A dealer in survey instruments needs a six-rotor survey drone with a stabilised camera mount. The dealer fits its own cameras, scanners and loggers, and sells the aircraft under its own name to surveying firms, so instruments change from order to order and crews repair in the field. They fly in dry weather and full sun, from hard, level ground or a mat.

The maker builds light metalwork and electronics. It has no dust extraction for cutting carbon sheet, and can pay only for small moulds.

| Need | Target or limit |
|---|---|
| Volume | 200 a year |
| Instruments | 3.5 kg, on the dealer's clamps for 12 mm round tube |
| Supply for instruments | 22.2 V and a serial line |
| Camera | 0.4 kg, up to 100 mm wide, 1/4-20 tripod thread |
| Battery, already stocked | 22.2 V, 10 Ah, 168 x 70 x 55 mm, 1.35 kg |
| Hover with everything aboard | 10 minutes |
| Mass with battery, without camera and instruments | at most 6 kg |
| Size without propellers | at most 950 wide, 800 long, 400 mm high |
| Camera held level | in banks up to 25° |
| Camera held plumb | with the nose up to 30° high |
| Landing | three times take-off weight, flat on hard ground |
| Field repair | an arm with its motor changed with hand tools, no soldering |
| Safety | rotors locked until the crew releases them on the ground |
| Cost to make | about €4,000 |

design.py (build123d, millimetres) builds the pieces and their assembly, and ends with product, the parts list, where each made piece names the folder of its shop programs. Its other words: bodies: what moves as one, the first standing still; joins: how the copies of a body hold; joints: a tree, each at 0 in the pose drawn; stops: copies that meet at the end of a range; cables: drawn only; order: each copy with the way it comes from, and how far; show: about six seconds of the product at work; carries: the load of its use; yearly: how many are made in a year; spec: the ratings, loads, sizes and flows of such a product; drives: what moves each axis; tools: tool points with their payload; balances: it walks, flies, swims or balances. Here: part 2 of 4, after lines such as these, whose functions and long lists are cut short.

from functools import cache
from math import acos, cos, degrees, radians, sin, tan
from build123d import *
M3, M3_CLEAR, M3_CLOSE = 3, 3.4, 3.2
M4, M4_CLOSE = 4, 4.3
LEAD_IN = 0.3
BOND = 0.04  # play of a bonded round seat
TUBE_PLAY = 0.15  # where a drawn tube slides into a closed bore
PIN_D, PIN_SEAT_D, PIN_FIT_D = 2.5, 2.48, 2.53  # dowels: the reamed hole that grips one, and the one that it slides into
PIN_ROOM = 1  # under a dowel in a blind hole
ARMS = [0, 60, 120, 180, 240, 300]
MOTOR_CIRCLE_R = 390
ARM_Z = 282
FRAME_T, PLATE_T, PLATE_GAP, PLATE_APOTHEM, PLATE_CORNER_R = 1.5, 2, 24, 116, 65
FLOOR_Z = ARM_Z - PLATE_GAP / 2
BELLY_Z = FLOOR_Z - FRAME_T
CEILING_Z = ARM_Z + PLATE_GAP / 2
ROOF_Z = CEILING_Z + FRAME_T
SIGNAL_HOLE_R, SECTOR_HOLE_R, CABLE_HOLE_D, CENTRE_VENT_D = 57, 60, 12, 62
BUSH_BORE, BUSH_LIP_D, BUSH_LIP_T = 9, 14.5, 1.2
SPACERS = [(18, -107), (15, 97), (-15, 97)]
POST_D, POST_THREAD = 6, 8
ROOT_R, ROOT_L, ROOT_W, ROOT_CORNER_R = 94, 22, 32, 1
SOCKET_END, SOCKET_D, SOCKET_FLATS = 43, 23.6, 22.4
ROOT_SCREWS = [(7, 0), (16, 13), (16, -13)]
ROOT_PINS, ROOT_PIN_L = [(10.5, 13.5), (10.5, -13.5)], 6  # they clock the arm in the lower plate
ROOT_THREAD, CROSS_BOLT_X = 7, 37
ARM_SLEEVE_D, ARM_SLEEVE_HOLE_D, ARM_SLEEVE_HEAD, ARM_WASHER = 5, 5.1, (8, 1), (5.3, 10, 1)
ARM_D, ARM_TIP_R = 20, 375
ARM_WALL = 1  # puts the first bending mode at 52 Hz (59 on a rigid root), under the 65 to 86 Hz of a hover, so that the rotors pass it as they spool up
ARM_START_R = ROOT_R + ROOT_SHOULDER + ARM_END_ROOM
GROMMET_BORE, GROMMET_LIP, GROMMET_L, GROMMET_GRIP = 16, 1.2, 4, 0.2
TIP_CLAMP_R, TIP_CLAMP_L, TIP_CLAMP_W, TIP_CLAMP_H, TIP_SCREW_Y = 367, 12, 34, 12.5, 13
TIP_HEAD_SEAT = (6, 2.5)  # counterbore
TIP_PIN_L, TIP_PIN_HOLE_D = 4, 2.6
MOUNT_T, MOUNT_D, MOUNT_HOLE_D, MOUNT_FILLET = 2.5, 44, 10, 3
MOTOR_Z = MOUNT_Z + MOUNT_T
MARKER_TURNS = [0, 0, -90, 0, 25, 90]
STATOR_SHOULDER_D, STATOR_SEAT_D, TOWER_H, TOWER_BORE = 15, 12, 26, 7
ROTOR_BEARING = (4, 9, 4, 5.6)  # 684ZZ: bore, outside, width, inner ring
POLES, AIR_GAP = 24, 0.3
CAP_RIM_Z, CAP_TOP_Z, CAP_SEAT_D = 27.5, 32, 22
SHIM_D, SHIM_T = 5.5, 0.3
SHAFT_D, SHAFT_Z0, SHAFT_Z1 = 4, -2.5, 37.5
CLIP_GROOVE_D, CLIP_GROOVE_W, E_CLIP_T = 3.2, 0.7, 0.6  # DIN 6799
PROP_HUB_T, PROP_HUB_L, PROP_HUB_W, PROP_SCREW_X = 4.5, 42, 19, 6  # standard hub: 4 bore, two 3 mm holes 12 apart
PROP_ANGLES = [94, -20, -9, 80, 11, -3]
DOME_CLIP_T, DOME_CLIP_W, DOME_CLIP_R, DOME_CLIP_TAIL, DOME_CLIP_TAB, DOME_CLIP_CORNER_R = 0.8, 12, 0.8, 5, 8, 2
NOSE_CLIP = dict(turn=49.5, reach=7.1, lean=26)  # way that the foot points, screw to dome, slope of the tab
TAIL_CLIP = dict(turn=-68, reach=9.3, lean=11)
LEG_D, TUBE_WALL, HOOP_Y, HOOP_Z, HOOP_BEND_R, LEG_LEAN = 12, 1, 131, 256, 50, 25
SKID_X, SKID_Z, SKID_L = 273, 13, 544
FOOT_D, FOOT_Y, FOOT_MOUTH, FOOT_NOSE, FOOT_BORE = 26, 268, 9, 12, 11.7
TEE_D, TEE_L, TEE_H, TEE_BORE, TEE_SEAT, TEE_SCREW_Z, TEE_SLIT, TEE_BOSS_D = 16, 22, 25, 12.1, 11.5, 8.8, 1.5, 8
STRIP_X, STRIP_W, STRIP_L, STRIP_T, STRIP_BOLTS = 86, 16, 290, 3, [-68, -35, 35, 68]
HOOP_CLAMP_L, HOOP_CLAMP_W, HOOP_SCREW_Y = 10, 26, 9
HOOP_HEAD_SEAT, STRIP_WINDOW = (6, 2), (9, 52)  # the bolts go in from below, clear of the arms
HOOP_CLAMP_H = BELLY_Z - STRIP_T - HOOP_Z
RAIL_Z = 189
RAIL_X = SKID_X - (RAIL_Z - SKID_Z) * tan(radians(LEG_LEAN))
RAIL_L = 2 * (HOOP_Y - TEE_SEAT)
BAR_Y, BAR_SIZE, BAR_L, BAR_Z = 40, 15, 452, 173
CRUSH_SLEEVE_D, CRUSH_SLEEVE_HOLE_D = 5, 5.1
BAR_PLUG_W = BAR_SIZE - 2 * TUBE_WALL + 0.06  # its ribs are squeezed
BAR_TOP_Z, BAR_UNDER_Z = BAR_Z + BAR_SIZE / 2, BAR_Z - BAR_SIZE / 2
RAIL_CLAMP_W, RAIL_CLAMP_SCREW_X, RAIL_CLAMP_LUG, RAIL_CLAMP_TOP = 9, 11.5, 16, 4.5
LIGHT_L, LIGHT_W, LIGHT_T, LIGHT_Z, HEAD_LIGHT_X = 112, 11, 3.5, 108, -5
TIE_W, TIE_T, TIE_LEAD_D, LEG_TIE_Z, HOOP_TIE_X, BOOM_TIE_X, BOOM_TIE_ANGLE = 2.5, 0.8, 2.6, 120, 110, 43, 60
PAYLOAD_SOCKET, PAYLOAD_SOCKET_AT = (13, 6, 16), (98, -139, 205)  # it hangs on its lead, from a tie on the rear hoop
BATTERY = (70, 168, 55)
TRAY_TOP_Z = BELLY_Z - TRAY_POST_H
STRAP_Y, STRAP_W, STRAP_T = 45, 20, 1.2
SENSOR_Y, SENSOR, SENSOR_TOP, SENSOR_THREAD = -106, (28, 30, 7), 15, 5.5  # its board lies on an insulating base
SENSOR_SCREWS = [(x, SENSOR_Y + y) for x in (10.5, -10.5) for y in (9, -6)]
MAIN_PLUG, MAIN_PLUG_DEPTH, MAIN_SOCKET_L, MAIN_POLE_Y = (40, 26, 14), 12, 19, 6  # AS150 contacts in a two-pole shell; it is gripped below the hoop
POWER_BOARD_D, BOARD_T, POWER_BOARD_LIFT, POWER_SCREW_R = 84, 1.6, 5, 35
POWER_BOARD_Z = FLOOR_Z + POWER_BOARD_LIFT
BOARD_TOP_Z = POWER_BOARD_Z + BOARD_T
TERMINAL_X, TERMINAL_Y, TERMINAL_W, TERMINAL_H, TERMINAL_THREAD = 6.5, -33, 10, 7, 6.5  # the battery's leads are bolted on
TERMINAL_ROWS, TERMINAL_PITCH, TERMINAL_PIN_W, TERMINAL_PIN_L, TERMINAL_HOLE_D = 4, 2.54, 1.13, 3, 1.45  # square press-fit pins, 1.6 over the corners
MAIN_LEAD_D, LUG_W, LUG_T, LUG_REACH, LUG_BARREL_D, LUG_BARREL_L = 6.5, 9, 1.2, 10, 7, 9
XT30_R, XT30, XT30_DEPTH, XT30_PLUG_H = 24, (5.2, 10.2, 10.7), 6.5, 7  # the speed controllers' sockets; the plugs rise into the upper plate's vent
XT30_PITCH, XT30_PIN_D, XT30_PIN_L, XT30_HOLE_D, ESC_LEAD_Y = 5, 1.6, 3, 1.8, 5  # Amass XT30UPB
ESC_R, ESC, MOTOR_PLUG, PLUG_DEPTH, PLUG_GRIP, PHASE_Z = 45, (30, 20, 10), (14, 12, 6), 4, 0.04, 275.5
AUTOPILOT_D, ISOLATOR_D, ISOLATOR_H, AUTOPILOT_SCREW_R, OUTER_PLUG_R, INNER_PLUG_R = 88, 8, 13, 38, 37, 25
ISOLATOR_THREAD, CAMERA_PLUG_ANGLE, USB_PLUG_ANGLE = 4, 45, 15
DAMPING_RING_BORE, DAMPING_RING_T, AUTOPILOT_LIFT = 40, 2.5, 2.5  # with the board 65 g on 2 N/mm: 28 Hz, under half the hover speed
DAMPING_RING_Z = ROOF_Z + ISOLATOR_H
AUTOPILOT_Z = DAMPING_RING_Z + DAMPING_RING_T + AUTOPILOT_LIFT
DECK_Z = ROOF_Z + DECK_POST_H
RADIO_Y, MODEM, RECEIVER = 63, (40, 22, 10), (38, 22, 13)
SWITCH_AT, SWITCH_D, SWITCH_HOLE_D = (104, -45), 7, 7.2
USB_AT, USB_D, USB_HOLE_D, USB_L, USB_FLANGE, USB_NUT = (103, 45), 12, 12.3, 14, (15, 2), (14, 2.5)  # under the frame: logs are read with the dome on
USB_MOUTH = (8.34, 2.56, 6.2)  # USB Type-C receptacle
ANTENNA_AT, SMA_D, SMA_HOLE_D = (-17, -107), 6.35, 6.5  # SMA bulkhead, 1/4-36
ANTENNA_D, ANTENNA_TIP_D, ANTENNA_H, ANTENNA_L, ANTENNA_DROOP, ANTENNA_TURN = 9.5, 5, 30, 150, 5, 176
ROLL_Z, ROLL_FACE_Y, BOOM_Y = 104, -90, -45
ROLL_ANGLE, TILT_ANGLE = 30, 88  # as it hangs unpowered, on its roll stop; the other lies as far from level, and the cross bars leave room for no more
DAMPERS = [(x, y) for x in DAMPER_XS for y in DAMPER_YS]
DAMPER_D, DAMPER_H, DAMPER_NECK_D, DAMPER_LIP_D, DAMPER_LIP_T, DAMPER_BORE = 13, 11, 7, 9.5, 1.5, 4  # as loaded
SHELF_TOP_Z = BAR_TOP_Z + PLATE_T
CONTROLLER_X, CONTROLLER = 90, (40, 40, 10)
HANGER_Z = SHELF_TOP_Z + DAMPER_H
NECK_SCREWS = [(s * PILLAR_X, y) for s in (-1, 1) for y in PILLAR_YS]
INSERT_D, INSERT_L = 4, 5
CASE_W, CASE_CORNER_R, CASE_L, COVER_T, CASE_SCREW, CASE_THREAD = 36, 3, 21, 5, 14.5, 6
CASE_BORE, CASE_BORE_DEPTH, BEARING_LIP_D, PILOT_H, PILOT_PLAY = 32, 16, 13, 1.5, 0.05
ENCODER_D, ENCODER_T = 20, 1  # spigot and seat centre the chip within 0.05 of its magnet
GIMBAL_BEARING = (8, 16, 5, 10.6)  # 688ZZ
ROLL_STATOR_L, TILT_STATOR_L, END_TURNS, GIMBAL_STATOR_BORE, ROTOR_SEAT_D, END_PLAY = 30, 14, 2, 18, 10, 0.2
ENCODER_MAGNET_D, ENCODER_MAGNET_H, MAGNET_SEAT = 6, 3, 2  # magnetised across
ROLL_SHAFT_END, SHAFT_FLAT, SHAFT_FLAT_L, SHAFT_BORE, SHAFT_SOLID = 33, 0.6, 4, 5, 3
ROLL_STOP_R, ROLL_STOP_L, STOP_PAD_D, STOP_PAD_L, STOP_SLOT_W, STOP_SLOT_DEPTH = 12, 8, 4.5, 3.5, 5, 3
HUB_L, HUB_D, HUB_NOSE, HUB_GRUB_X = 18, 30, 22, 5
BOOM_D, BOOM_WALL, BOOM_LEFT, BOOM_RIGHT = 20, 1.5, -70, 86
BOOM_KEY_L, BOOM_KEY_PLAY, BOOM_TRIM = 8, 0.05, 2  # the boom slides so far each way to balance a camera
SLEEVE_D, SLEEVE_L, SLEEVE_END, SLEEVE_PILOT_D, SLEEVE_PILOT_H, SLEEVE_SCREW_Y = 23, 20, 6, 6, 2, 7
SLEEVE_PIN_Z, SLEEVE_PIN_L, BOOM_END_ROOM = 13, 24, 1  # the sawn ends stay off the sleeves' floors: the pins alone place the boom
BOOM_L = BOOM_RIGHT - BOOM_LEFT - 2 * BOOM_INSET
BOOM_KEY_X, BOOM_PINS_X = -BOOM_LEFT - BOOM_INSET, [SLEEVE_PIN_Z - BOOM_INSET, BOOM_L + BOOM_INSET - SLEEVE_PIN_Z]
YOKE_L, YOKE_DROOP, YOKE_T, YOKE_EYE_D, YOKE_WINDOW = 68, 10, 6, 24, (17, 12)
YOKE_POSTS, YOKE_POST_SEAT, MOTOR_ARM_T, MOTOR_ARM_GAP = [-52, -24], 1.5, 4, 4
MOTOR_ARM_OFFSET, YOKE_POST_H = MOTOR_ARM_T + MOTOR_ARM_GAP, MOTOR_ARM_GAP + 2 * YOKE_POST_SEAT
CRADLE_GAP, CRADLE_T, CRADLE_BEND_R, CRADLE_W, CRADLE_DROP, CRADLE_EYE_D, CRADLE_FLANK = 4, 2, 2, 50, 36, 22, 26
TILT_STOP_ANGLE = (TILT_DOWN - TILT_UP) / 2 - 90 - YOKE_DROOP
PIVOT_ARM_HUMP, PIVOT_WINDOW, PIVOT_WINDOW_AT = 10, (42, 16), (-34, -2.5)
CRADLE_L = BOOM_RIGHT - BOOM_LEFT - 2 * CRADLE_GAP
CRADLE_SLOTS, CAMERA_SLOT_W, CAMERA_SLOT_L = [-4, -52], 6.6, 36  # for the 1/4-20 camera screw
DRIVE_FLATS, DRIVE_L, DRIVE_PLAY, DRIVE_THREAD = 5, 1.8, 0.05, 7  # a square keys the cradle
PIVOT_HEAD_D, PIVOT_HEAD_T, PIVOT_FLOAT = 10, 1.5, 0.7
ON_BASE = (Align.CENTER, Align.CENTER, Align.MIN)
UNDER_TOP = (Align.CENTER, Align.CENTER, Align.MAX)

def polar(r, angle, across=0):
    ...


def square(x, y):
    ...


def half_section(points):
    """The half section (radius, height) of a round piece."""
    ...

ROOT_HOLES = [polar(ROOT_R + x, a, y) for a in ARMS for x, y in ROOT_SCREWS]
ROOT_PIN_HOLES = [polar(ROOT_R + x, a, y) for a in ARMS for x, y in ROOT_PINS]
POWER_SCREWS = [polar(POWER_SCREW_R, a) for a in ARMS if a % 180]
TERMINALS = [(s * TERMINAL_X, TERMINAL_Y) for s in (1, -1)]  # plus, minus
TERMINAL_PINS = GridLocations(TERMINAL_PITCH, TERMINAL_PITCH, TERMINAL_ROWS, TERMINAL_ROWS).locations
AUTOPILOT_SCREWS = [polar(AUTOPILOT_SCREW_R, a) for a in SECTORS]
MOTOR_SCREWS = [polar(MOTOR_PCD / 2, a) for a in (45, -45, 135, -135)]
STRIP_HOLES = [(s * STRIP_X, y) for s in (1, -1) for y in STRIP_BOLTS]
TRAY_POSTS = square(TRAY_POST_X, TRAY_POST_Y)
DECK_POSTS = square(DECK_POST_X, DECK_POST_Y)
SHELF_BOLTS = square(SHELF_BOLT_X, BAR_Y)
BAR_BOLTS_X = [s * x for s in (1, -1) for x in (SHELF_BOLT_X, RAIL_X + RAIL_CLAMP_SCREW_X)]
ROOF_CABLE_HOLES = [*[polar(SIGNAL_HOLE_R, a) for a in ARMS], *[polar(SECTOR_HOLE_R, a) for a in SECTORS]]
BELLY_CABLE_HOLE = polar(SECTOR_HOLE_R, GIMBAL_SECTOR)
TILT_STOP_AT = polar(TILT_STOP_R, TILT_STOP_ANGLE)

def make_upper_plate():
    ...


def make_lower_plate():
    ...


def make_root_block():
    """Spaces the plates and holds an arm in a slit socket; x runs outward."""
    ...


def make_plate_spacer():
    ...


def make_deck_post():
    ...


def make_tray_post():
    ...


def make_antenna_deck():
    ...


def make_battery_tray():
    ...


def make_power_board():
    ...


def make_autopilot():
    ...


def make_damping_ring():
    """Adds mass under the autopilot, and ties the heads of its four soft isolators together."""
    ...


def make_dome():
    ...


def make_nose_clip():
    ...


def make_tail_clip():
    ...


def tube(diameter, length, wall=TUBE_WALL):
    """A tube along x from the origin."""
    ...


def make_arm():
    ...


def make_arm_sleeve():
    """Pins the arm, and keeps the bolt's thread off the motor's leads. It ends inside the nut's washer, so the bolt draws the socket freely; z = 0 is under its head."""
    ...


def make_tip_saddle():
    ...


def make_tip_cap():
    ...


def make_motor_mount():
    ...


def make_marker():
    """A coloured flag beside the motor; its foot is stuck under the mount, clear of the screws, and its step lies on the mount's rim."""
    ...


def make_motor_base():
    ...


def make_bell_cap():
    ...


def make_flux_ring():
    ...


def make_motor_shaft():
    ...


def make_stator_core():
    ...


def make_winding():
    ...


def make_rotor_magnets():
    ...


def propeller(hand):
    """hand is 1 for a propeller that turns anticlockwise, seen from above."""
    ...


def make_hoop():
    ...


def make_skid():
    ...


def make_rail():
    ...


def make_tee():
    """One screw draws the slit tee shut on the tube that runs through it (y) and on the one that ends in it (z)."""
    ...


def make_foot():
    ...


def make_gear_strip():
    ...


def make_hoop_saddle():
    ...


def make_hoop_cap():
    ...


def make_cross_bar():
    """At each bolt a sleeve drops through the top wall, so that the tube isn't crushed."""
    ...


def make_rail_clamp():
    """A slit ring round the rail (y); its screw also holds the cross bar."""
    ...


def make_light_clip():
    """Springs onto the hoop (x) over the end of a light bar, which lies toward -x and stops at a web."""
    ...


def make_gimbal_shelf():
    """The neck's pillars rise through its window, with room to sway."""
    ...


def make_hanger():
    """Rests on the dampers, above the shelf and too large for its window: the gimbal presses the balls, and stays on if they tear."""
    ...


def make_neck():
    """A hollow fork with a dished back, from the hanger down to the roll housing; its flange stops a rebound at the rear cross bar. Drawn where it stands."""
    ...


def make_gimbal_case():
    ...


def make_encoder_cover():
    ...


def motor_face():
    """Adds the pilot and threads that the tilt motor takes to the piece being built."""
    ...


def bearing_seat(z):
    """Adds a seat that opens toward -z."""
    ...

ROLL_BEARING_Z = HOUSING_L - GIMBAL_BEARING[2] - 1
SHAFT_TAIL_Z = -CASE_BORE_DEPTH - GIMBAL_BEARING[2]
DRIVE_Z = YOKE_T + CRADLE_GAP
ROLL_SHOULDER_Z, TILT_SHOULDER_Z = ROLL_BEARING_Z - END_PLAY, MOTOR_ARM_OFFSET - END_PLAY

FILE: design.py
def yoke_outline(motor):
    """An arm of the roll frame: the tilt axis at the origin, the boom at -x."""
    with BuildSketch() as outline:
        with Locations((-YOKE_L / 2, 0)):
            SlotCenterToCenter(YOKE_L, YOKE_EYE_D)
        if motor:
            RectangleRounded(CASE_W, CASE_W, CASE_CORNER_R)
            chin = outline.vertices().filter_by(lambda v: abs(v.X + CASE_W / 2) < 0.1 and abs(abs(v.Y) - YOKE_EYE_D / 2) < 0.1)
            fillet(chin, 1.8)
        with Locations((sum(YOKE_POSTS) / 2, 0)):
            SlotOverall(*YOKE_WINDOW, mode=Mode.SUBTRACT)
    return outline.sketch


def post_seats(z, hole):
    """Adds the seats and screw holes for the two posts that join motor arm and side arm."""
    with Locations(*[(x, 0, z) for x in YOKE_POSTS]):
        Hole((POST_D + PILOT_PLAY) / 2, YOKE_POST_SEAT)
        Hole(hole / 2)


def arm_seats():
    """Adds the holes for the boom's sleeve and the tilt bearing to the arm being built."""
    with Locations((-YOKE_L, 0)):
        Hole(SLEEVE_PILOT_D / 2)
        with Locations((SLEEVE_SCREW_Y, 0), (-SLEEVE_SCREW_Y, 0)):
            Hole(M3_CLOSE / 2)
    bearing_seat(0)
    Hole(BEARING_LIP_D / 2)


def make_side_arm():
    with BuildPart() as arm:
        extrude(yoke_outline(False), YOKE_T)
        arm_seats()
        post_seats(0, M3)
    return arm.part


def make_pivot_arm():
    """Its hump carries the tilt stop."""
    with BuildPart() as arm:
        with BuildSketch():
            Polygon((-YOKE_L, 0), polar(PIVOT_ARM_HUMP, TILT_STOP_ANGLE), (0, 0), align=None)
            offset(amount=YOKE_EYE_D / 2)
            with Locations(PIVOT_WINDOW_AT):
                SlotOverall(*PIVOT_WINDOW, rotation=-YOKE_DROOP / 2, mode=Mode.SUBTRACT)
        extrude(amount=YOKE_T)
        arm_seats()
        with Locations(TILT_STOP_AT):
            Hole(PIN_SEAT_D / 2)
    return arm.part


def make_motor_arm():
    with BuildPart() as arm:
        extrude(yoke_outline(True), MOTOR_ARM_T)
        motor_face()
        post_seats(MOTOR_ARM_T, M3_CLOSE)
    return arm.part


def make_yoke_post():
    bore, r = M3_CLOSE / 2, POST_D / 2
    with BuildPart() as piece:
        revolve(half_section([(bore, 0), (r - LEAD_IN, 0), (r, LEAD_IN), (r, YOKE_POST_H - LEAD_IN), (r - LEAD_IN, YOKE_POST_H), (bore, YOKE_POST_H)]), Axis.Z)
    return piece.part


def gimbal_shaft(shoulder_z, end_z):
    r, seat = GIMBAL_BEARING[0] / 2, (ROTOR_SEAT_D - BOND) / 2
    pocket = (ENCODER_MAGNET_D + BOND) / 2
    return half_section([
        (0, shoulder_z - SHAFT_SOLID), (SHAFT_BORE / 2, shoulder_z - SHAFT_SOLID), (SHAFT_BORE / 2, SHAFT_TAIL_Z + MAGNET_SEAT),
        (pocket, SHAFT_TAIL_Z + MAGNET_SEAT), (pocket, SHAFT_TAIL_Z), (r - LEAD_IN, SHAFT_TAIL_Z), (r, SHAFT_TAIL_Z + LEAD_IN),
        (r, -CASE_BORE_DEPTH), (seat, -CASE_BORE_DEPTH), (seat, shoulder_z), (r, shoulder_z), (r, end_z - LEAD_IN), (r - LEAD_IN, end_z), (0, end_z)])


def cradle_drive(z):
    """Adds a square and an M3 thread to the end of the shaft being built."""
    with Locations((0, 0, z)):
        with PolarLocations(DRIVE_FLATS, 4):
            Box(DRIVE_FLATS, 2 * DRIVE_FLATS, 2 * DRIVE_L, align=ON_BASE, mode=Mode.SUBTRACT)
    with Locations((0, 0, z + DRIVE_L)):
        Hole(M3 / 2, DRIVE_THREAD)


def make_roll_shaft():
    """The flat stops short of the end, so that the hub can't slide off a slack grub screw."""
    with BuildPart() as shaft:
        revolve(gimbal_shaft(ROLL_SHOULDER_Z, ROLL_SHAFT_END), Axis.Z)
        with Locations((0, GIMBAL_BEARING[0] / 2 - SHAFT_FLAT, ROLL_SHAFT_END - HUB_SHAFT_DEPTH / 2)):
            Box(ROTOR_SEAT_D, ROTOR_SEAT_D, SHAFT_FLAT_L, align=(Align.CENTER, Align.MIN, Align.CENTER), mode=Mode.SUBTRACT)
    return shaft.part


def make_tilt_shaft():
    with BuildPart() as shaft:
        revolve(gimbal_shaft(TILT_SHOULDER_Z, MOTOR_ARM_OFFSET + DRIVE_Z + DRIVE_L), Axis.Z)
        cradle_drive(MOTOR_ARM_OFFSET + DRIVE_Z)
    return shaft.part


def make_pivot_pin():
    r, head, end = GIMBAL_BEARING[0] / 2, PIVOT_HEAD_D / 2, DRIVE_Z + DRIVE_L
    back = -PIVOT_FLOAT - PIVOT_HEAD_T
    with BuildPart() as pin:
        revolve(half_section([(0, back), (head, back), (head, -PIVOT_FLOAT), (r, -PIVOT_FLOAT), (r, end - LEAD_IN), (r - LEAD_IN, end), (0, end)]), Axis.Z)
        cradle_drive(DRIVE_Z)
    return pin.part


HUB_SHAFT_DEPTH = ROLL_FACE_Y + ROLL_SHAFT_END - (BOOM_Y - HUB_NOSE)
HUB_GRUBS = [(x, 0, s * HUB_D / 2) for x in (HUB_GRUB_X, -HUB_GRUB_X) for s in (1, -1)]
HUB_SHAFT_GRUB = (0, HUB_SHAFT_DEPTH / 2 - HUB_NOSE, -HUB_D / 2)


def make_roll_hub():
    """Holds the boom (x), which slides on a key to balance the camera, by four grub screws; it sits on the roll shaft (y) with a fifth on its flat."""
    bore = BOOM_D + TUBE_PLAY
    with BuildPart() as hub:
        with BuildSketch(Plane.YZ) as profile:
            Circle(HUB_D / 2)
            Rectangle(HUB_NOSE, HUB_D, align=(Align.MAX, Align.CENTER))
            fillet(profile.vertices().group_by(Axis.X)[0], 2)
        extrude(amount=HUB_L / 2, both=True)
        with Locations(Plane.YZ.offset(HUB_L / 2)):
            CounterSinkHole(bore / 2, bore / 2 + LEAD_IN, HUB_L, 90)
        with Locations(Plane.XZ.offset(HUB_NOSE)):
            CounterSinkHole(GIMBAL_BEARING[0] / 2 + 0.01, GIMBAL_BEARING[0] / 2 + LEAD_IN, HUB_NOSE, 90)
        with Locations(*HUB_GRUBS, HUB_SHAFT_GRUB):
            Hole(M3 / 2, HUB_D / 2)
        with Locations(Plane.XZ.offset(-HUB_D / 2)):
            Hole(PIN_SEAT_D / 2, HUB_D / 2)
        with Locations(Plane.XZ.shift_origin((0, 0, ROLL_STOP_R)).offset(HUB_NOSE)):
            Hole(PIN_SEAT_D / 2, ROLL_STOP_L - STOP_PAD_L + PIN_ROOM)
    return hub.part


def make_boom():
    """Its two pin holes line up the arms; the key's slot, toward +y, sets their droop."""
    stock = tube(BOOM_D, BOOM_L, BOOM_WALL)
    with BuildPart() as boom:
        add(stock)
        with Locations(*[Location((x, 0, 0), (-YOKE_DROOP, 0, 0)) for x in BOOM_PINS_X]):
            Hole(PIN_FIT_D / 2)
        with BuildSketch(Plane.XZ.shift_origin((BOOM_KEY_X, 0, 0))):
            SlotCenterToCenter(2 * BOOM_TRIM, PIN_D + BOOM_KEY_PLAY)
        extrude(amount=-BOOM_D, mode=Mode.SUBTRACT)
    return boom.part


def make_boom_sleeve():
    """Bonded and pinned on the boom's end; z = 0 is the face that takes a side arm."""
    r, bore, pilot = SLEEVE_D / 2, (BOOM_D + TUBE_PLAY) / 2, (SLEEVE_PILOT_D - PILOT_PLAY) / 2
    with BuildPart() as sleeve:
        revolve(half_section([
            (0, -SLEEVE_PILOT_H), (pilot - LEAD_IN, -SLEEVE_PILOT_H), (pilot, LEAD_IN - SLEEVE_PILOT_H), (pilot, 0), (r, 0), (r, SLEEVE_L - LEAD_IN),
            (r - LEAD_IN, SLEEVE_L), (bore + LEAD_IN, SLEEVE_L), (bore, SLEEVE_L - LEAD_IN), (bore, SLEEVE_END), (0, SLEEVE_END)]), Axis.Z)
        with Locations((SLEEVE_SCREW_Y, 0), (-SLEEVE_SCREW_Y, 0)):
            Hole(M3 / 2, SLEEVE_END)
        with Locations(Plane.XZ.shift_origin((0, 0, SLEEVE_PIN_Z))):
            Hole(PIN_SEAT_D / 2)
    return sleeve.part


def cradle_cheek():
    """A cheek seen along the tilt axis."""
    x, y = polar(CRADLE_EYE_D / 2, CRADLE_FLANK)
    low = y - (CRADLE_W / 2 - x) / tan(radians(CRADLE_FLANK))
    with BuildSketch() as cheek:
        with BuildLine():
            eye = CenterArc((0, 0), CRADLE_EYE_D / 2, CRADLE_FLANK, 180 - 2 * CRADLE_FLANK)
            Polyline(eye @ 1, (-CRADLE_W / 2, low), (-CRADLE_W / 2, -CRADLE_DROP), (CRADLE_W / 2, -CRADLE_DROP), (CRADLE_W / 2, low), eye @ 0)
        make_face()
    return cheek.sketch


def make_cradle():
    """The camera's tray hangs under the tilt axis, which is x."""
    cheek = cradle_cheek()
    with BuildPart() as cradle:
        with BuildSketch(Plane.XZ) as section:
            for inset, radius, mode in ((0, CRADLE_BEND_R + CRADLE_T, Mode.ADD), (CRADLE_T, CRADLE_BEND_R, Mode.SUBTRACT)):
                RectangleRounded(CRADLE_L - 2 * inset, 2 * (CRADLE_DROP - inset), radius, mode=mode)
        extrude(amount=CRADLE_W / 2, both=True)
        extrude(Plane.YZ * cheek, CRADLE_L / 2, both=True, mode=Mode.INTERSECT)
        Box(CRADLE_L, DRIVE_FLATS + DRIVE_PLAY, DRIVE_FLATS + DRIVE_PLAY, mode=Mode.SUBTRACT)
        with BuildSketch():
            with Locations(*[(x, 0) for x in CRADLE_SLOTS]):
                SlotOverall(CAMERA_SLOT_L, CAMERA_SLOT_W, rotation=90)
        extrude(amount=-CRADLE_DROP, mode=Mode.SUBTRACT)
    return cradle.part


# ======== Bought parts

def ring(bore, outside, height, z=0):
    with BuildPart() as piece:
        revolve(half_section([(bore / 2, z), (outside / 2, z), (outside / 2, z + height), (bore / 2, z + height)]), Axis.Z)
    return piece.part


def inner_ring(bearing):
    return ring(bearing[0], bearing[3], bearing[2])


def outer_ring(bearing):
    return ring(bearing[3] + 0.4, bearing[1], bearing[2])


@cache
def cap_screw(d, length):
    head, key = {4: (7, 3), 3: (5.5, 2.5), 2.5: (4.5, 2)}[d]
    with BuildPart() as screw:
        revolve(half_section([(0, -length), (d / 2 - 0.3, -length), (d / 2, 0.3 - length), (d / 2, 0), (head / 2, 0), (head / 2, d - 0.3), (head / 2 - 0.3, d), (0, d)]), Axis.Z)
        with BuildSketch(Plane.XY.offset(d)):
            RegularPolygon(key / 2, 6, major_radius=False)
        extrude(amount=-d / 2, mode=Mode.SUBTRACT)
    return screw.part


@cache
def button_screw(length):
    with BuildPart() as screw:
        with BuildSketch(Plane.XZ):
            with BuildLine():
                Polyline((1.3, 1.65), (0, 1.65), (0, -length), (1.2, -length), (1.5, 0.3 - length), (1.5, 0), (2.85, 0), (2.85, 0.25))
                RadiusArc((2.85, 0.25), (1.3, 1.65), -3)
            make_face()
        revolve(axis=Axis.Z)
        with BuildSketch(Plane.XY.offset(1.65)):
            RegularPolygon(1, 6, major_radius=False)
        extrude(amount=-1, mode=Mode.SUBTRACT)
    return screw.part


def grub_screw(length):
    with BuildPart() as screw:
        revolve(half_section([(0, -length), (1.15, -length), (1.5, 0.35 - length), (1.5, 0), (0, 0)]), Axis.Z)
        with BuildSketch():
            RegularPolygon(0.75, 6, major_radius=False)
        extrude(amount=-1.5, mode=Mode.SUBTRACT)
    return screw.part


def nut(flats=5.5, height=2.4, bore=M3, collar=0, flange=None):
    with BuildPart() as piece:
        with BuildSketch():
            RegularPolygon(flats / 2, 6, major_radius=False)
        extrude(amount=height)
        if collar:
            Cylinder(flats / 2 - 0.2, height + collar, align=ON_BASE)
        if flange:
            Cylinder(flange[0] / 2, flange[1], align=ON_BASE)
        Hole(bore / 2)
    return piece.part


def make_e_clip():
    with BuildPart() as clip:
        with BuildSketch():
            Circle(3.5)
            Circle(CLIP_GROOVE_D / 2, mode=Mode.SUBTRACT)
            Polygon((0, 1.35), (-1.2, 1.35), (-4, 2), (-4, -2), (-1.2, -1.35), (0, -1.35), align=None, mode=Mode.SUBTRACT)
        extrude(amount=E_CLIP_T)
    return clip.part


@cache
def dowel(length):
    r = PIN_D / 2
    with BuildPart() as pin:
        revolve(half_section([(0, 0), (r - 0.2, 0), (r, 0.2), (r, length - 0.2), (r - 0.2, length), (0, length)]), Axis.Z)
    return pin.part


def block(size, radius=1.5):
    with BuildPart() as piece:
        with BuildSketch():
            RectangleRounded(size[0], size[1], radius)
        extrude(amount=size[2])
    return piece.part


def keyed_section(plane, width, height):
    """The outline of a plug that goes in one way only."""
    with BuildSketch(plane) as section:
        Rectangle(width, height)
        chamfer(section.vertices().group_by(Axis.X)[-1], height / 4)
    return section.sketch


def make_speed_controller():
    length, width, height = ESC
    with BuildPart() as esc:
        Box(*ESC, align=(Align.MIN, Align.CENTER, Align.MIN))
        fillet(esc.edges().filter_by(Axis.X), 1)
        with Locations((length - 4, 0, height)):
            with GridLocations(0, 3, 1, 5):
                Box(10, 1.4, 1.2, align=(Align.MAX, Align.CENTER, Align.MAX), mode=Mode.SUBTRACT)
        extrude(keyed_section(Plane.YZ.offset(length).shift_origin((length, 0, PHASE_Z - FLOOR_Z)), MOTOR_PLUG[1] - 2, MOTOR_PLUG[2] - 2), -PLUG_DEPTH, mode=Mode.SUBTRACT)
    return esc.part


def plug(length, width, height, depth):
    """A keyed plug; its nose points to -x from the origin."""
    with BuildPart() as piece:
        extrude(keyed_section(Plane.YZ, width, height), length - depth)
        extrude(keyed_section(Plane.YZ, width - 2 + PLUG_GRIP, height - 2 + PLUG_GRIP), -depth)
    return piece.part


def xt30_section(z, wall=0):
    return keyed_section(Plane((0, 0, z), x_dir=(0, -1, 0), z_dir=(0, 0, 1)), XT30[1] - 2 * wall, XT30[0] - 2 * wall)


def make_controller_socket():
    """Stands on the power board."""
    with BuildPart() as socket:
        extrude(xt30_section(0), XT30[2])
        extrude(xt30_section(XT30[2], 0.6), -XT30_DEPTH, mode=Mode.SUBTRACT)
        with GridLocations(0, XT30_PITCH, 1, 2):
            Cylinder(XT30_PIN_D / 2, XT30_PIN_L, align=UNDER_TOP)
    return socket.part


def make_controller_plug():
    """z = 0 is the socket's mouth; the leads leave its hood toward +x."""
    with BuildPart() as piece:
        extrude(xt30_section(0), XT30_PLUG_H)
        extrude(xt30_section(0, 0.6 - PLUG_GRIP / 2), -XT30_DEPTH)
    return piece.part


def make_battery_terminal():
    with BuildPart() as terminal:
        Box(TERMINAL_W, TERMINAL_W, TERMINAL_H, align=ON_BASE)
        with Locations(*TERMINAL_PINS):
            Box(TERMINAL_PIN_W, TERMINAL_PIN_W, TERMINAL_PIN_L, align=UNDER_TOP)
        with Locations((0, 0, TERMINAL_H)):
            Hole(M4 / 2, TERMINAL_THREAD)
    return terminal.part


def make_battery_lug():
    """Its palm lies on z = 0, and its barrel hangs toward -y, beyond the board's edge."""
    with BuildPart() as lug:
        with BuildSketch():
            Circle(LUG_W / 2)
            Rectangle(LUG_BARREL_D, LUG_REACH + 1, align=(Align.CENTER, Align.MAX))
        extrude(amount=LUG_T)
        with BuildSketch(Plane.XZ.offset(LUG_REACH)):
            with Locations((0, LUG_T - LUG_BARREL_D / 2 + 0.2)):
                Circle(LUG_BARREL_D / 2)
        extrude(amount=LUG_BARREL_L)
        Hole(M4_CLOSE / 2)
    return lug.part


def make_battery_socket():
    """Hangs from the power sensor's base, its mouth downward."""
    _, width, height = MAIN_PLUG
    with BuildPart() as socket:
        with BuildSketch():
            RectangleRounded(height, width, 2)
        extrude(amount=-MAIN_SOCKET_L)
        mouth = Plane((0, 0, -MAIN_SOCKET_L), x_dir=(0, 1, 0), z_dir=(0, 0, -1))
        extrude(keyed_section(mouth, width - 2, height - 2), -MAIN_PLUG_DEPTH, mode=Mode.SUBTRACT)
    return socket.part


def make_power_sensor():
    with BuildPart() as sensor:
        Box(*SENSOR, align=ON_BASE)
        with Locations((0, SENSOR[1] / 2, 0)):
            Box(20, 8, SENSOR_TOP, align=(Align.CENTER, Align.MAX, Align.MIN))
        with Locations((0, -3, SENSOR[2])):
            Box(14, 10, 3, align=ON_BASE)
        with Locations(*[(x, y - SENSOR_Y) for x, y in SENSOR_SCREWS]):
            Hole(M3 / 2, SENSOR_THREAD)
    return sensor.part


def make_payload_socket():
    """z = 0 is its mouth."""
    width, height, length = PAYLOAD_SOCKET
    with BuildPart() as socket:
        extrude(keyed_section(Plane.XY, width, height), length)
        extrude(keyed_section(Plane.XY, width - 2, height - 2), length / 2, mode=Mode.SUBTRACT)
    return socket.part


def make_shutter_socket():
    """A 2.5 mm jack socket, its mouth toward +y."""
    with BuildPart() as socket:
        Box(6, 14, 7, align=ON_BASE)
        with Locations(Plane.XZ.shift_origin((0, 0, 4)).offset(-7)):
            Hole(1.3, 12)
    return socket.part


def make_battery():
    with BuildPart() as battery:
        Box(*BATTERY, align=ON_BASE)
        fillet(battery.edges(), 3)
    return battery.part


def make_strap():
    height = BATTERY[2] + PLATE_T
    with BuildPart() as strap:
        with BuildSketch(Plane.XZ):
            with Locations((0, height / 2)):
                RectangleRounded(BATTERY[0] + 2 * STRAP_T, height + 2 * STRAP_T, 2)
                Rectangle(BATTERY[0], height, mode=Mode.SUBTRACT)
        extrude(amount=STRAP_W / 2, both=True)
    return strap.part


def make_isolator():
    with BuildPart() as bobbin:
        Cylinder(ISOLATOR_D / 2, ISOLATOR_H, align=ON_BASE)
        with Locations((0, 0, 0), (0, 0, ISOLATOR_H)):
            Hole(M3 / 2, ISOLATOR_THREAD)
    return bobbin.part


def make_damper():
    gap, neck, lip, bore = DAMPER_H, DAMPER_NECK_D / 2, DAMPER_LIP_D / 2, DAMPER_BORE / 2
    with BuildPart() as damper:
        with BuildSketch(Plane.XZ):
            with BuildLine():
                low, high = -PLATE_T, gap + PLATE_T
                Polyline((lip, 0), (neck, 0), (neck, low), (lip, low), (neck, low - DAMPER_LIP_T), (bore, low - DAMPER_LIP_T), (bore, high + DAMPER_LIP_T),
                         (neck, high + DAMPER_LIP_T), (lip, high), (neck, high), (neck, gap), (lip, gap))
                ThreePointArc((lip, gap), (DAMPER_D / 2, gap / 2), (lip, 0))
            make_face()
        revolve(axis=Axis.Z)
    return damper.part


def make_grommet():
    """Guards the motor's leads at the arm's end; z = 0 is the tube's edge."""
    bore, seat, lip = GROMMET_BORE / 2, (ARM_D + GROMMET_GRIP) / 2 - ARM_WALL, ARM_D / 2
    with BuildPart() as grommet:
        revolve(half_section([(bore, -GROMMET_L), (seat - LEAD_IN, -GROMMET_L), (seat, LEAD_IN - GROMMET_L), (seat, 0), (lip, 0), (lip, GROMMET_LIP),
                              (bore + 0.6, GROMMET_LIP), (bore, 0)]), Axis.Z)
    return grommet.part


def make_plate_bush():
    """A rubber grommet; z = 0 is the plate's underside."""
    bore, groove, lip, top = BUSH_BORE / 2, CABLE_HOLE_D / 2, BUSH_LIP_D / 2, FRAME_T + BUSH_LIP_T
    with BuildPart() as bush:
        revolve(half_section([(bore, -BUSH_LIP_T), (groove, -BUSH_LIP_T), (lip, 0), (groove, 0), (groove, FRAME_T), (lip, FRAME_T), (groove, top), (bore, top)]), Axis.Z)
    return bush.part


def cable_tie(tube_d):
    """Round a tube (z) and the lead that lies on its +x side."""
    r, lead_r = tube_d / 2, TIE_LEAD_D / 2
    touch = acos((r - lead_r) / (r + lead_r))
    with BuildPart() as tie:
        with BuildSketch():
            for grow, mode in ((TIE_T, Mode.ADD), (0, Mode.SUBTRACT)):
                with BuildLine():
                    round_tube = CenterArc((0, 0), r + grow, degrees(touch), 360 - 2 * degrees(touch))
                    round_lead = CenterArc((r + lead_r, 0), lead_r + grow, -degrees(touch), 2 * degrees(touch))
                    Line(round_tube @ 1, round_lead @ 0)
                    Line(round_lead @ 1, round_tube @ 0)
                make_face(mode=mode)
        extrude(amount=TIE_W / 2, both=True)
        with Locations((-r - TIE_T / 2, 0)):
            Box(3, 4, 4, align=(Align.MAX, Align.CENTER, Align.CENTER))
    return tie.part


def make_bar_plug():
    with BuildPart() as piece:
        Box(BAR_SIZE + 1, BAR_SIZE + 1, 2, align=ON_BASE)
        fillet(piece.edges().filter_by(Axis.Z), 1)
        Box(BAR_PLUG_W, BAR_PLUG_W, 8, align=UNDER_TOP)
    return piece.part


def make_satellite_receiver():
    with BuildPart() as module:
        Box(38, 38, 4, align=ON_BASE)
        with BuildSketch(Plane.XY.offset(4)):
            RectangleRounded(25, 25, 2)
        extrude(amount=4)
    return module.part


def make_safety_switch():
    """z = 0 is the panel's face; the button points to +z."""
    with BuildPart() as switch:
        revolve(half_section([(0, -14), (4.75, -14), (4.75, -FRAME_T), (SWITCH_D / 2, -FRAME_T), (SWITCH_D / 2, 3), (2, 3), (2, 8), (0, 8)]), Axis.Z)
        with Locations((2.5, 0, -14), (0, 0, -14), (-2.5, 0, -14)):
            Box(1.5, 0.6, 5.1, align=UNDER_TOP)
    return switch.part


def make_usb_socket():
    """z = 0 is the plate's underside; its mouth looks down."""
    with BuildPart() as socket:
        Cylinder(USB_D / 2, USB_L, align=ON_BASE)
        Cylinder(USB_FLANGE[0] / 2, USB_FLANGE[1], align=UNDER_TOP)
        with BuildSketch(Plane.XY.offset(-USB_FLANGE[1])):
            SlotOverall(*USB_MOUTH[:2], rotation=90)
        extrude(amount=USB_MOUTH[2], mode=Mode.SUBTRACT)
    return socket.part


SMA_H, SMA_NUT_T = 10.5, 2


def make_antenna_socket():
    """z = 0 is the plate's underside."""
    with BuildPart() as socket:
        with BuildSketch():
            RegularPolygon(4, 6, major_radius=False)
        extrude(amount=-2)
        Cylinder(3, 9, align=UNDER_TOP)
        Cylinder(SMA_D / 2, SMA_H, align=ON_BASE)
    return socket.part

def make_antenna():
    """A dipole, folded at its knuckle; z = 0 is the mouth of its coupling nut."""
    r = ANTENNA_D / 2
    with BuildPart() as antenna:
        revolve(half_section([(SMA_D / 2, 0), (r + 0.3, 0), (r + 0.3, 10), (r - 0.5, 11), (r - 0.5, ANTENNA_H - 6), (r, ANTENNA_H - 5), (r, ANTENNA_H + r - 1),
                              (r - 1, ANTENNA_H + r), (0, ANTENNA_H + r), (0, 7), (SMA_D / 2, 7)]), Axis.Z)
        with Locations(Location((0, 0, ANTENNA_H), (0, 90 + ANTENNA_DROOP, 0))):
            Cylinder(r - 0.3, ANTENNA_L / 3, align=ON_BASE)
            with Locations((0, 0, ANTENNA_L / 3)):
                Cone(r - 0.3, ANTENNA_TIP_D / 2, ANTENNA_L * 2 / 3, align=ON_BASE)
        fillet(antenna.edges().sort_by(Axis.X)[-1], 1.5)
    return antenna.part


def gimbal_stator(length):
    bore = GIMBAL_STATOR_BORE / 2
    with BuildPart() as stator:
        with BuildSketch(Plane.XY.offset(-CASE_BORE_DEPTH)):
            Circle((CASE_BORE - BOND) / 2)
            Circle(bore, mode=Mode.SUBTRACT)
            with PolarLocations(bore, 12, 15):
                Rectangle(9, 1, mode=Mode.SUBTRACT)
        extrude(amount=length)
    return stator.part


def gimbal_rotor(stator_length):
    return ring(ROTOR_SEAT_D, GIMBAL_STATOR_BORE - 2 * AIR_GAP, stator_length - 2 * END_TURNS, END_TURNS - CASE_BORE_DEPTH)


def make_encoder():
    with BuildPart() as encoder:
        Cylinder(ENCODER_D / 2, ENCODER_T, align=ON_BASE)
        Box(5, 4.4, ENCODER_T + 1, align=ON_BASE)
    return encoder.part


# ======== Places

FLIP = Rot(180, 0, 0)
ARM_AT = [Rot(0, 0, a) for a in ARMS]
MOTOR_AT = [arm * Pos(MOTOR_CIRCLE_R, 0, MOTOR_Z) for arm in ARM_AT]
ROTOR_AT = [Pos(*polar(MOTOR_CIRCLE_R, a), MOTOR_Z) * Rot(0, 0, turn) for a, turn in zip(ARMS, PROP_ANGLES)]
TIP_AT = [arm * Pos(TIP_CLAMP_R, 0, ARM_Z) for arm in ARM_AT]
CROSS_BOLT_AT = [arm * Pos(ROOT_R + CROSS_BOLT_X, 0, ARM_Z) * Rot(90, 0, 0) for arm in ARM_AT]
CLIP_SCREW_R = ROOT_R + ROOT_SCREWS[0][0]
NOSE_CLIP_AT = [Pos(*polar(CLIP_SCREW_R, a), ROOF_Z) * Rot(0, 0, turn) for a, turn in ((60, NOSE_CLIP["turn"]), (120, 180 - NOSE_CLIP["turn"]))]
TAIL_CLIP_AT = [Pos(*polar(CLIP_SCREW_R, a), ROOF_Z) * Rot(0, 0, turn) for a, turn in ((300, TAIL_CLIP["turn"]), (240, 180 - TAIL_CLIP["turn"]))]
ROOF_HOLES = [polar(ROOT_R + x, a, y) for a in ARMS for x, y in ROOT_SCREWS if y or a % 180 == 0]  # the other four take the dome's clips
CORNERS = square(1, 1)
HOOP_CLAMP_AT = [Pos(sx * STRIP_X, sy * HOOP_Y, HOOP_Z) for sx, sy in CORNERS]


def leg_frame(sx, sy, z):
    """On a leg's axis at height z; its z runs up the leg."""
    return Pos(sx * (SKID_X - (z - SKID_Z) * tan(radians(LEG_LEAN))), sy * HOOP_Y, z) * Rot(0, -sx * LEG_LEAN, 0)


TEE_AT = [leg_frame(sx, sy, SKID_Z) * Rot(0, 0, 90 - 90 * sx) for sx, sy in CORNERS]
TEE_AT += [leg_frame(sx, sy, RAIL_Z) * Rot(sy * 90, 0, 0) * Rot(0, 0, 90 - 90 * sx) for sx, sy in CORNERS]
TEE_SCREW_AT = [tee * Pos(0, 0, TEE_SCREW_Z) * Rot(0, 90, 0) for tee in TEE_AT]
RAIL_CLAMP_AT = [Pos(sx * RAIL_X, sy * BAR_Y, RAIL_Z) * Rot(0, 0, 90 - 90 * sx) for sx, sy in CORNERS]
LIGHT_AT = [leg_frame(sx, -1, LIGHT_Z) * Rot(90, 0, 90) for sx in (-1, 1)] + [Pos(HEAD_LIGHT_X, HOOP_Y, HOOP_Z) * Rot(-90, 0, 0)]
LIGHT_CLIP_AT = [[light * Rot(0, 0, turn) * Pos(LIGHT_L / 2, 0, 0) for turn in (0, 180)] for light in LIGHT_AT]
SENSOR_AT = Pos(0, SENSOR_Y, FLOOR_Z)
ANTENNA_Z = ROOF_Z + SMA_NUT_T

ROLL_FRAME = Pos(0, 0, ROLL_Z) * Rot(0, -ROLL_ANGLE, 0)
HUB_AT = ROLL_FRAME * Pos(0, BOOM_Y, 0)
YOKE_FRAME = HUB_AT * Rot(-YOKE_DROOP, 0, 0) * Pos(0, YOKE_L, 0)
TILT_FRAME = YOKE_FRAME * Pos((BOOM_LEFT + BOOM_RIGHT) / 2, 0, 0) * Rot(TILT_ANGLE + YOKE_DROOP, 0, 0)
ROLL_MOTOR_AT = Pos(0, ROLL_FACE_Y, ROLL_Z) * Rot(-90, 0, 0)
ROLL_ROTOR_AT = ROLL_FRAME * Pos(0, ROLL_FACE_Y, 0) * Rot(-90, 0, 0)
INWARD = [Location(Plane(x_dir=(0, 1, 0), z_dir=(s, 0, 0), origin=(0, 0, 0))) for s in (1, -1)]  # left side, right side
YOKE_AT = [YOKE_FRAME * Pos(x, 0, 0) * inward for x, inward in zip((BOOM_LEFT - YOKE_T, BOOM_RIGHT + YOKE_T), INWARD)]
MOTOR_ARM_AT = YOKE_AT[0] * Pos(0, 0, -MOTOR_ARM_OFFSET)
TILT_SHAFT_AT = [TILT_FRAME * Pos(s * (CRADLE_L / 2 + DRIVE_Z), 0, 0) * inward for s, inward in zip((-1, 1), INWARD)]
GIMBAL_MOTOR_AT = [ROLL_MOTOR_AT, MOTOR_ARM_AT * Rot(0, 0, 180)]
GIMBAL_ROTOR_AT = [ROLL_ROTOR_AT, TILT_SHAFT_AT[0] * Pos(0, 0, -MOTOR_ARM_OFFSET)]
GIMBAL_BEARING_AT = [ROLL_MOTOR_AT * Pos(0, 0, SHAFT_TAIL_Z), ROLL_MOTOR_AT * Pos(0, 0, ROLL_BEARING_Z), MOTOR_ARM_AT * Pos(0, 0, SHAFT_TAIL_Z), *YOKE_AT]
IMU_AT = TILT_FRAME * Pos(CRADLE_L / 2 - CRADLE_T, 0, -24) * Rot(0, -90, 0)
SHUTTER_AT = IMU_AT * Pos(-1, 17, 0) * Rot(0, 0, -90)  # its plug lies along the cheek, inside the cradle's own sweep
ROLL_STOP_AT = HUB_AT * Pos(0, -HUB_NOSE - STOP_PAD_L, ROLL_STOP_R) * Rot(-90, 0, 0)
SLEEVE_AT = [at * Pos(-YOKE_L, 0, YOKE_T) for at in YOKE_AT]
HOOP_TIE_AT = [Pos(sx * HOOP_TIE_X, sy * HOOP_Y, HOOP_Z) * INWARD[0] * Rot(0, 0, turn) for sx, sy, turn in ((-1, -1, 0), (-1, 1, 180), (1, -1, 180))]

if __name__ == "__main__":
    root_block, arm, tip_saddle, tip_cap, mount, marker = make_root_block(), make_arm(), make_tip_saddle(), make_tip_cap(), make_motor_mount(), make_marker()
    base, cap, flux_ring, shaft = make_motor_base(), make_bell_cap(), make_flux_ring(), make_motor_shaft()
    core, winding, magnets, e_clip = make_stator_core(), make_winding(), make_rotor_magnets(), make_e_clip()
    rotor_outer, rotor_inner, shim = outer_ring(ROTOR_BEARING), inner_ring(ROTOR_BEARING), ring(SHAFT_D + 0.05, SHIM_D, SHIM_T)
    right_prop, left_prop = propeller(-1), propeller(1)
    plate_spacer, deck_post, tray_post, nose_clip, tail_clip = make_plate_spacer(), make_deck_post(), make_tray_post(), make_nose_clip(), make_tail_clip()
    hoop, skid, rail, tee, foot, strip = make_hoop(), make_skid(), make_rail(), make_tee(), make_foot(), make_gear_strip()
    hoop_saddle, hoop_cap, arm_sleeve, yoke_post = make_hoop_saddle(), make_hoop_cap(), make_arm_sleeve(), make_yoke_post()
    cross_bar, bar_plug, rail_clamp, light_clip = make_cross_bar(), make_bar_plug(), make_rail_clamp(), make_light_clip()
    light, grommet = block((LIGHT_L, LIGHT_W, LIGHT_T), 0.5), make_grommet()
    esc, motor_plug, isolator, strap, damper = make_speed_controller(), plug(*MOTOR_PLUG, PLUG_DEPTH), make_isolator(), make_strap(), make_damper()
    case, cover, sleeve, encoder = make_gimbal_case(), make_encoder_cover(), make_boom_sleeve(), make_encoder()
    gimbal_outer, gimbal_inner = outer_ring(GIMBAL_BEARING), inner_ring(GIMBAL_BEARING)
    encoder_magnet = Cylinder(ENCODER_MAGNET_D / 2, ENCODER_MAGNET_H, align=ON_BASE)
    lock_nut, flange_nut, grub, bush = nut(collar=1.6), nut(height=3, collar=1.6, flange=(8, 0.8)), grub_screw(5), make_plate_bush()
    crush_sleeve, leg_tie, boom_tie = ring(M3_CLOSE, CRUSH_SLEEVE_D, BAR_SIZE - TUBE_WALL), cable_tie(LEG_D), cable_tie(BOOM_D)
    insert, board_spacer, autopilot_spacer = ring(M3, INSERT_D, INSERT_L, -INSERT_L), ring(M3_CLOSE, POST_D, POWER_BOARD_LIFT), ring(M3_CLOSE, POST_D, AUTOPILOT_LIFT)
    terminal, lug, controller_socket, controller_plug = make_battery_terminal(), make_battery_lug(), make_controller_socket(), make_controller_plug()
    arm_washer, stop_pad = ring(*ARM_WASHER), ring(PIN_D - 0.1, STOP_PAD_D, STOP_PAD_L)
    bearing_heights = (0, TOWER_H - ROTOR_BEARING[2])

    assembly = Compound(children=[
        Pos(0, 0, BELLY_Z) * make_lower_plate(),  # Lower plate-1
        Pos(0, 0, CEILING_Z) * make_upper_plate(),  # Upper plate-1
        *[Pos(*at) * bush for at in [(*hole, CEILING_Z) for hole in ROOF_CABLE_HOLES] + [(*BELLY_CABLE_HOLE, BELLY_Z)]],  # Plate bush
        *[at * Pos(ROOT_R, 0, ARM_Z) * root_block for at in ARM_AT],  # Root block
        *[Pos(*at, BELLY_Z) * dowel(ROOT_PIN_L) for at in ROOT_PIN_HOLES],  # Root pin
        *[Pos(*at, FLOOR_Z) * plate_spacer for at in SPACERS],  # Plate spacer
        *[Pos(*at, BELLY_Z) * FLIP * button_screw(6) for at in ROOT_HOLES + SPACERS],  # Belly screw
        *[Pos(*at, ROOF_Z) * button_screw(6) for at in ROOF_HOLES + SPACERS],  # Roof screw
        Pos(0, 0, ROOF_Z) * make_dome(),  # Dome-1
        *[at * nose_clip for at in NOSE_CLIP_AT],  # Nose clip
        *[at * tail_clip for at in TAIL_CLIP_AT],  # Tail clip
        *[at * Pos(0, 0, DOME_CLIP_T) * button_screw(6) for at in NOSE_CLIP_AT + TAIL_CLIP_AT],  # Dome screw

        *[at * Pos(ARM_START_R, 0, ARM_Z) * arm for at in ARM_AT],  # Arm
        *[at * Pos(0, 0, SOCKET_FLATS / 2) * arm_sleeve for at in CROSS_BOLT_AT],  # Arm sleeve
        *[at * Pos(0, 0, SOCKET_FLATS / 2 + ARM_SLEEVE_HEAD[1]) * cap_screw(M3, 30) for at in CROSS_BOLT_AT],  # Arm bolt
        *[at * FLIP * Pos(0, 0, SOCKET_FLATS / 2) * arm_washer for at in CROSS_BOLT_AT],  # Arm washer
        *[at * FLIP * Pos(0, 0, SOCKET_FLATS / 2 + ARM_WASHER[2]) * flange_nut for at in CROSS_BOLT_AT],  # Arm nut
        *[at * Pos(ARM_TIP_R, 0, ARM_Z) * Rot(0, 90, 0) * grommet for at in ARM_AT],  # Arm grommet
        *[at * tip_saddle for at in TIP_AT],  # Tip saddle
        *[at * FLIP * tip_cap for at in TIP_AT],  # Tip cap
        *[at * Pos(0, 0, -TIP_CLAMP_H) * dowel(TIP_PIN_L) for at in TIP_AT],  # Tip pin
        *[at * Pos(0, 0, -MOUNT_T) * mount for at in MOTOR_AT],  # Motor mount
        *[at * Pos(0, s * TIP_SCREW_Y, TIP_HEAD_SEAT[1] - TIP_CLAMP_H) * FLIP * button_screw(30) for at in TIP_AT for s in (1, -1)],  # Tip bolt
        *[at * Pos(0, s * TIP_SCREW_Y, TIP_CLAMP_H + MOUNT_T) * lock_nut for at in TIP_AT for s in (1, -1)],  # Tip nut
        *[at * Rot(0, 0, turn) * Pos(0, 0, -MOUNT_T) * marker for at, turn in zip(MOTOR_AT, MARKER_TURNS)],  # Marker
        *[at * Pos(x, y, -MOUNT_T) * FLIP * button_screw(8) for at in MOTOR_AT for x, y in MOTOR_SCREWS],  # Motor screw

        *[at * base for at in MOTOR_AT],  # Motor base
        *[at * core for at in MOTOR_AT],  # Stator core
        *[at * winding for at in MOTOR_AT],  # Stator winding
        *[at * Pos(0, 0, z) * rotor_outer for at in MOTOR_AT for z in bearing_heights],  # Motor bearing outer ring
        *[at * Pos(0, 0, z) * rotor_inner for at in ROTOR_AT for z in bearing_heights],  # Motor bearing inner ring
        *[at * shaft for at in ROTOR_AT],  # Motor shaft
        *[at * cap for at in ROTOR_AT],  # Bell cap
        *[at * flux_ring for at in ROTOR_AT],  # Flux ring
        *[at * magnets for at in ROTOR_AT],  # Rotor magnets
        *[at * Pos(0, 0, z) * shim for at in ROTOR_AT for z in (-SHIM_T, TOWER_H)],  # Shim
        *[at * Pos(0, 0, -SHIM_T - E_CLIP_T) * e_clip for at in ROTOR_AT],  # E-clip
        *[at * Pos(0, 0, CAP_TOP_Z) * right_prop for at in ROTOR_AT[0::2]],  # Propeller CW
        *[at * Pos(0, 0, CAP_TOP_Z) * left_prop for at in ROTOR_AT[1::2]],  # Propeller CCW
        *[at * Pos(s * PROP_SCREW_X, 0, CAP_TOP_Z + PROP_HUB_T) * button_screw(10) for at in ROTOR_AT for s in (1, -1)],  # Propeller screw

        *[Pos(s * STRIP_X, 0, BELLY_Z - STRIP_T) * strip for s in (1, -1)],  # Gear strip
        *[Pos(*at, BELLY_Z - STRIP_T) * FLIP * button_screw(10) for at in STRIP_HOLES],  # Strip bolt
        *[Pos(*at, FLOOR_Z) * lock_nut for at in STRIP_HOLES],  # Strip nut
        *[at * hoop_saddle for at in HOOP_CLAMP_AT],  # Hoop saddle
        *[at * FLIP * hoop_cap for at in HOOP_CLAMP_AT],  # Hoop cap
        *[at * Pos(0, s * HOOP_SCREW_Y, HOOP_HEAD_SEAT[1] - HOOP_CLAMP_H) * FLIP * button_screw(20) for at in HOOP_CLAMP_AT for s in (1, -1)],  # Hoop bolt
        *[Pos(0, s * HOOP_Y, HOOP_Z) * hoop for s in (1, -1)],  # Hoop
        *[Pos(s * SKID_X, -SKID_L / 2, SKID_Z) * Rot(0, 0, 90) * skid for s in (1, -1)],  # Skid
        *[Pos(sx * SKID_X, sy * FOOT_Y, SKID_Z) * Rot(-sy * 90, 0, 0) * foot for sx, sy in CORNERS],  # Foot
        *[at * tee for at in TEE_AT],  # Tee
        *[at * Pos(0, 0, TEE_D / 2) * button_screw(22) for at in TEE_SCREW_AT],  # Tee bolt
        *[at * FLIP * Pos(0, 0, TEE_D / 2) * lock_nut for at in TEE_SCREW_AT],  # Tee nut
        *[leg_frame(s, 0, RAIL_Z) * Pos(0, -RAIL_L / 2, 0) * Rot(0, 0, 90) * rail for s in (1, -1)],  # Rail
        *[at * rail_clamp for at in RAIL_CLAMP_AT],  # Rail clamp
        *[at * Pos(RAIL_CLAMP_SCREW_X, 0, RAIL_CLAMP_TOP) * button_screw(35) for at in RAIL_CLAMP_AT],  # Rail bolt
        *[at * Pos(RAIL_CLAMP_SCREW_X, 0, BAR_UNDER_Z - RAIL_Z) * FLIP * lock_nut for at in RAIL_CLAMP_AT],  # Rail nut
        *[Pos(0, s * BAR_Y, BAR_Z) * cross_bar for s in (1, -1)],  # Cross bar
        *[Pos(x, s * BAR_Y, BAR_UNDER_Z + TUBE_WALL) * crush_sleeve for s in (1, -1) for x in BAR_BOLTS_X],  # Crush sleeve
        *[Pos(sx * BAR_L / 2, sy * BAR_Y, BAR_Z) * Rot(0, sx * 90, 0) * bar_plug for sx, sy in CORNERS],  # Bar plug
        *[at * Pos(0, 0, LEG_D / 2) * light for at in LIGHT_AT[:2]],  # Leg light
        LIGHT_AT[2] * Pos(0, 0, LEG_D / 2) * block((LIGHT_L, LIGHT_W, LIGHT_T), 0.5),  # Head light-1
        *[at * light_clip for at in LIGHT_CLIP_AT[0]],  # Red light clip
        *[at * light_clip for at in LIGHT_CLIP_AT[1]],  # Blue light clip
        *[at * light_clip for at in LIGHT_CLIP_AT[2]],  # Black light clip
        *[leg_frame(s, -1, LIGHT_Z) * Pos(0, 0, LEG_TIE_Z) * Rot(0, 0, -90) * leg_tie for s in (-1, 1)],  # Leg tie
        *[at * leg_tie for at in HOOP_TIE_AT],  # Hoop tie
        Pos(*PAYLOAD_SOCKET_AT) * make_payload_socket(),  # Payload socket-1

        *[Pos(*at, TRAY_TOP_Z) * tray_post for at in TRAY_POSTS],  # Tray post
        Pos(0, 0, TRAY_TOP_Z - PLATE_T) * make_battery_tray(),  # Battery tray-1
        *[Pos(*at, z) * side * button_screw(6) for z, side in ((FLOOR_Z, Pos()), (TRAY_TOP_Z - PLATE_T, FLIP)) for at in TRAY_POSTS],  # Tray screw
        Pos(0, 0, TRAY_TOP_Z) * make_battery(),  # Battery-1
        *[Pos(0, s * STRAP_Y, TRAY_TOP_Z - PLATE_T) * strap for s in (1, -1)],  # Battery strap
        SENSOR_AT * make_power_sensor(),  # Power sensor-1
        SENSOR_AT * make_battery_socket(),  # Battery socket-1
        *[Pos(*at, BELLY_Z) * FLIP * button_screw(6) for at in SENSOR_SCREWS],  # Sensor screw
        SENSOR_AT * Pos(0, 0, -MAIN_SOCKET_L) * Rot(0, 90, 0) * plug(*MAIN_PLUG, MAIN_PLUG_DEPTH),  # Battery plug-1
        Pos(0, 0, POWER_BOARD_Z) * make_power_board(),  # Power board-1
        *[Pos(*at, FLOOR_Z) * board_spacer for at in POWER_SCREWS],  # Board spacer
        *[Pos(*at, BELLY_Z) * FLIP * button_screw(14) for at in POWER_SCREWS],  # Board bolt
        *[Pos(*at, BOARD_TOP_Z) * lock_nut for at in POWER_SCREWS],  # Board nut
        *[Pos(*at, BOARD_TOP_Z) * terminal for at in TERMINALS],  # Battery terminal
        *[Pos(*at, BOARD_TOP_Z + TERMINAL_H) * lug for at in TERMINALS],  # Battery lug
        *[Pos(*at, BOARD_TOP_Z + TERMINAL_H + LUG_T) * cap_screw(M4, 6) for at in TERMINALS],  # Lug screw
        *[at * Pos(XT30_R, 0, BOARD_TOP_Z) * controller_socket for at in ARM_AT],  # Controller socket
        *[at * Pos(XT30_R, 0, BOARD_TOP_Z + XT30[2]) * controller_plug for at in ARM_AT],  # Controller plug
        *[at * Pos(ESC_R, 0, FLOOR_Z) * esc for at in ARM_AT],  # Speed controller
        *[at * Pos(ESC_R + ESC[0], 0, PHASE_Z) * motor_plug for at in ARM_AT],  # Motor plug
        Pos(*SWITCH_AT, BELLY_Z) * FLIP * make_safety_switch(),  # Safety switch-1
        Pos(*SWITCH_AT, BELLY_Z) * FLIP * nut(10, 2, SWITCH_D),  # Switch nut-1
        Pos(*USB_AT, BELLY_Z) * make_usb_socket(),  # USB socket-1
        Pos(*USB_AT, FLOOR_Z) * nut(*USB_NUT, USB_D),  # USB nut-1
        *[Pos(*at, ROOF_Z) * isolator for at in AUTOPILOT_SCREWS],  # Isolator
        *[Pos(*at, CEILING_Z) * FLIP * button_screw(5) for at in AUTOPILOT_SCREWS],  # Isolator screw
        Pos(0, 0, DAMPING_RING_Z) * make_damping_ring(),  # Damping ring-1
        *[Pos(*at, AUTOPILOT_Z - AUTOPILOT_LIFT) * autopilot_spacer for at in AUTOPILOT_SCREWS],  # Autopilot spacer
        Pos(0, 0, AUTOPILOT_Z) * make_autopilot(),  # Autopilot-1
        *[Pos(*at, AUTOPILOT_Z + BOARD_T) * button_screw(10) for at in AUTOPILOT_SCREWS],  # Autopilot screw
        *[Pos(*at, ROOF_Z) * deck_post for at in DECK_POSTS],  # Deck post
        Pos(0, 0, DECK_Z) * make_antenna_deck(),  # Antenna deck-1
        *[Pos(*at, z) * side * button_screw(6) for z, side in ((CEILING_Z, FLIP), (DECK_Z + PLATE_T, Pos())) for at in DECK_POSTS],  # Deck screw
        Pos(0, 0, DECK_Z + PLATE_T) * make_satellite_receiver(),  # Satellite receiver-1
        Pos(0, -RADIO_Y, ROOF_Z) * block(MODEM),  # Data modem-1
        Pos(0, RADIO_Y, ROOF_Z) * block(RECEIVER),  # Control receiver-1
        Pos(*ANTENNA_AT, CEILING_Z) * make_antenna_socket(),  # Antenna socket-1
        Pos(*ANTENNA_AT, ROOF_Z) * nut(8, SMA_NUT_T, SMA_D),  # Antenna nut-1
        Pos(*ANTENNA_AT, ANTENNA_Z) * Rot(0, 0, ANTENNA_TURN) * make_antenna(),  # Antenna-1

        Pos(0, 0, BAR_TOP_Z) * make_gimbal_shelf(),  # Gimbal shelf-1
        *[Pos(*at, BAR_UNDER_Z) * FLIP * button_screw(22) for at in SHELF_BOLTS],  # Shelf bolt
        *[Pos(*at, SHELF_TOP_Z) * lock_nut for at in SHELF_BOLTS],  # Shelf nut
        Pos(CONTROLLER_X, 0, SHELF_TOP_Z) * block(CONTROLLER, 3),  # Gimbal controller-1
        *[Pos(*at, SHELF_TOP_Z) * damper for at in DAMPERS],  # Damper
        Pos(0, 0, HANGER_Z) * make_hanger(),  # Hanger-1
        Pos() * make_neck(),  # Neck-1
        *[Pos(*at, HANGER_Z) * insert for at in NECK_SCREWS],  # Neck insert
        *[Pos(*at, HANGER_Z + PLATE_T) * button_screw(6) for at in NECK_SCREWS],  # Hanger screw
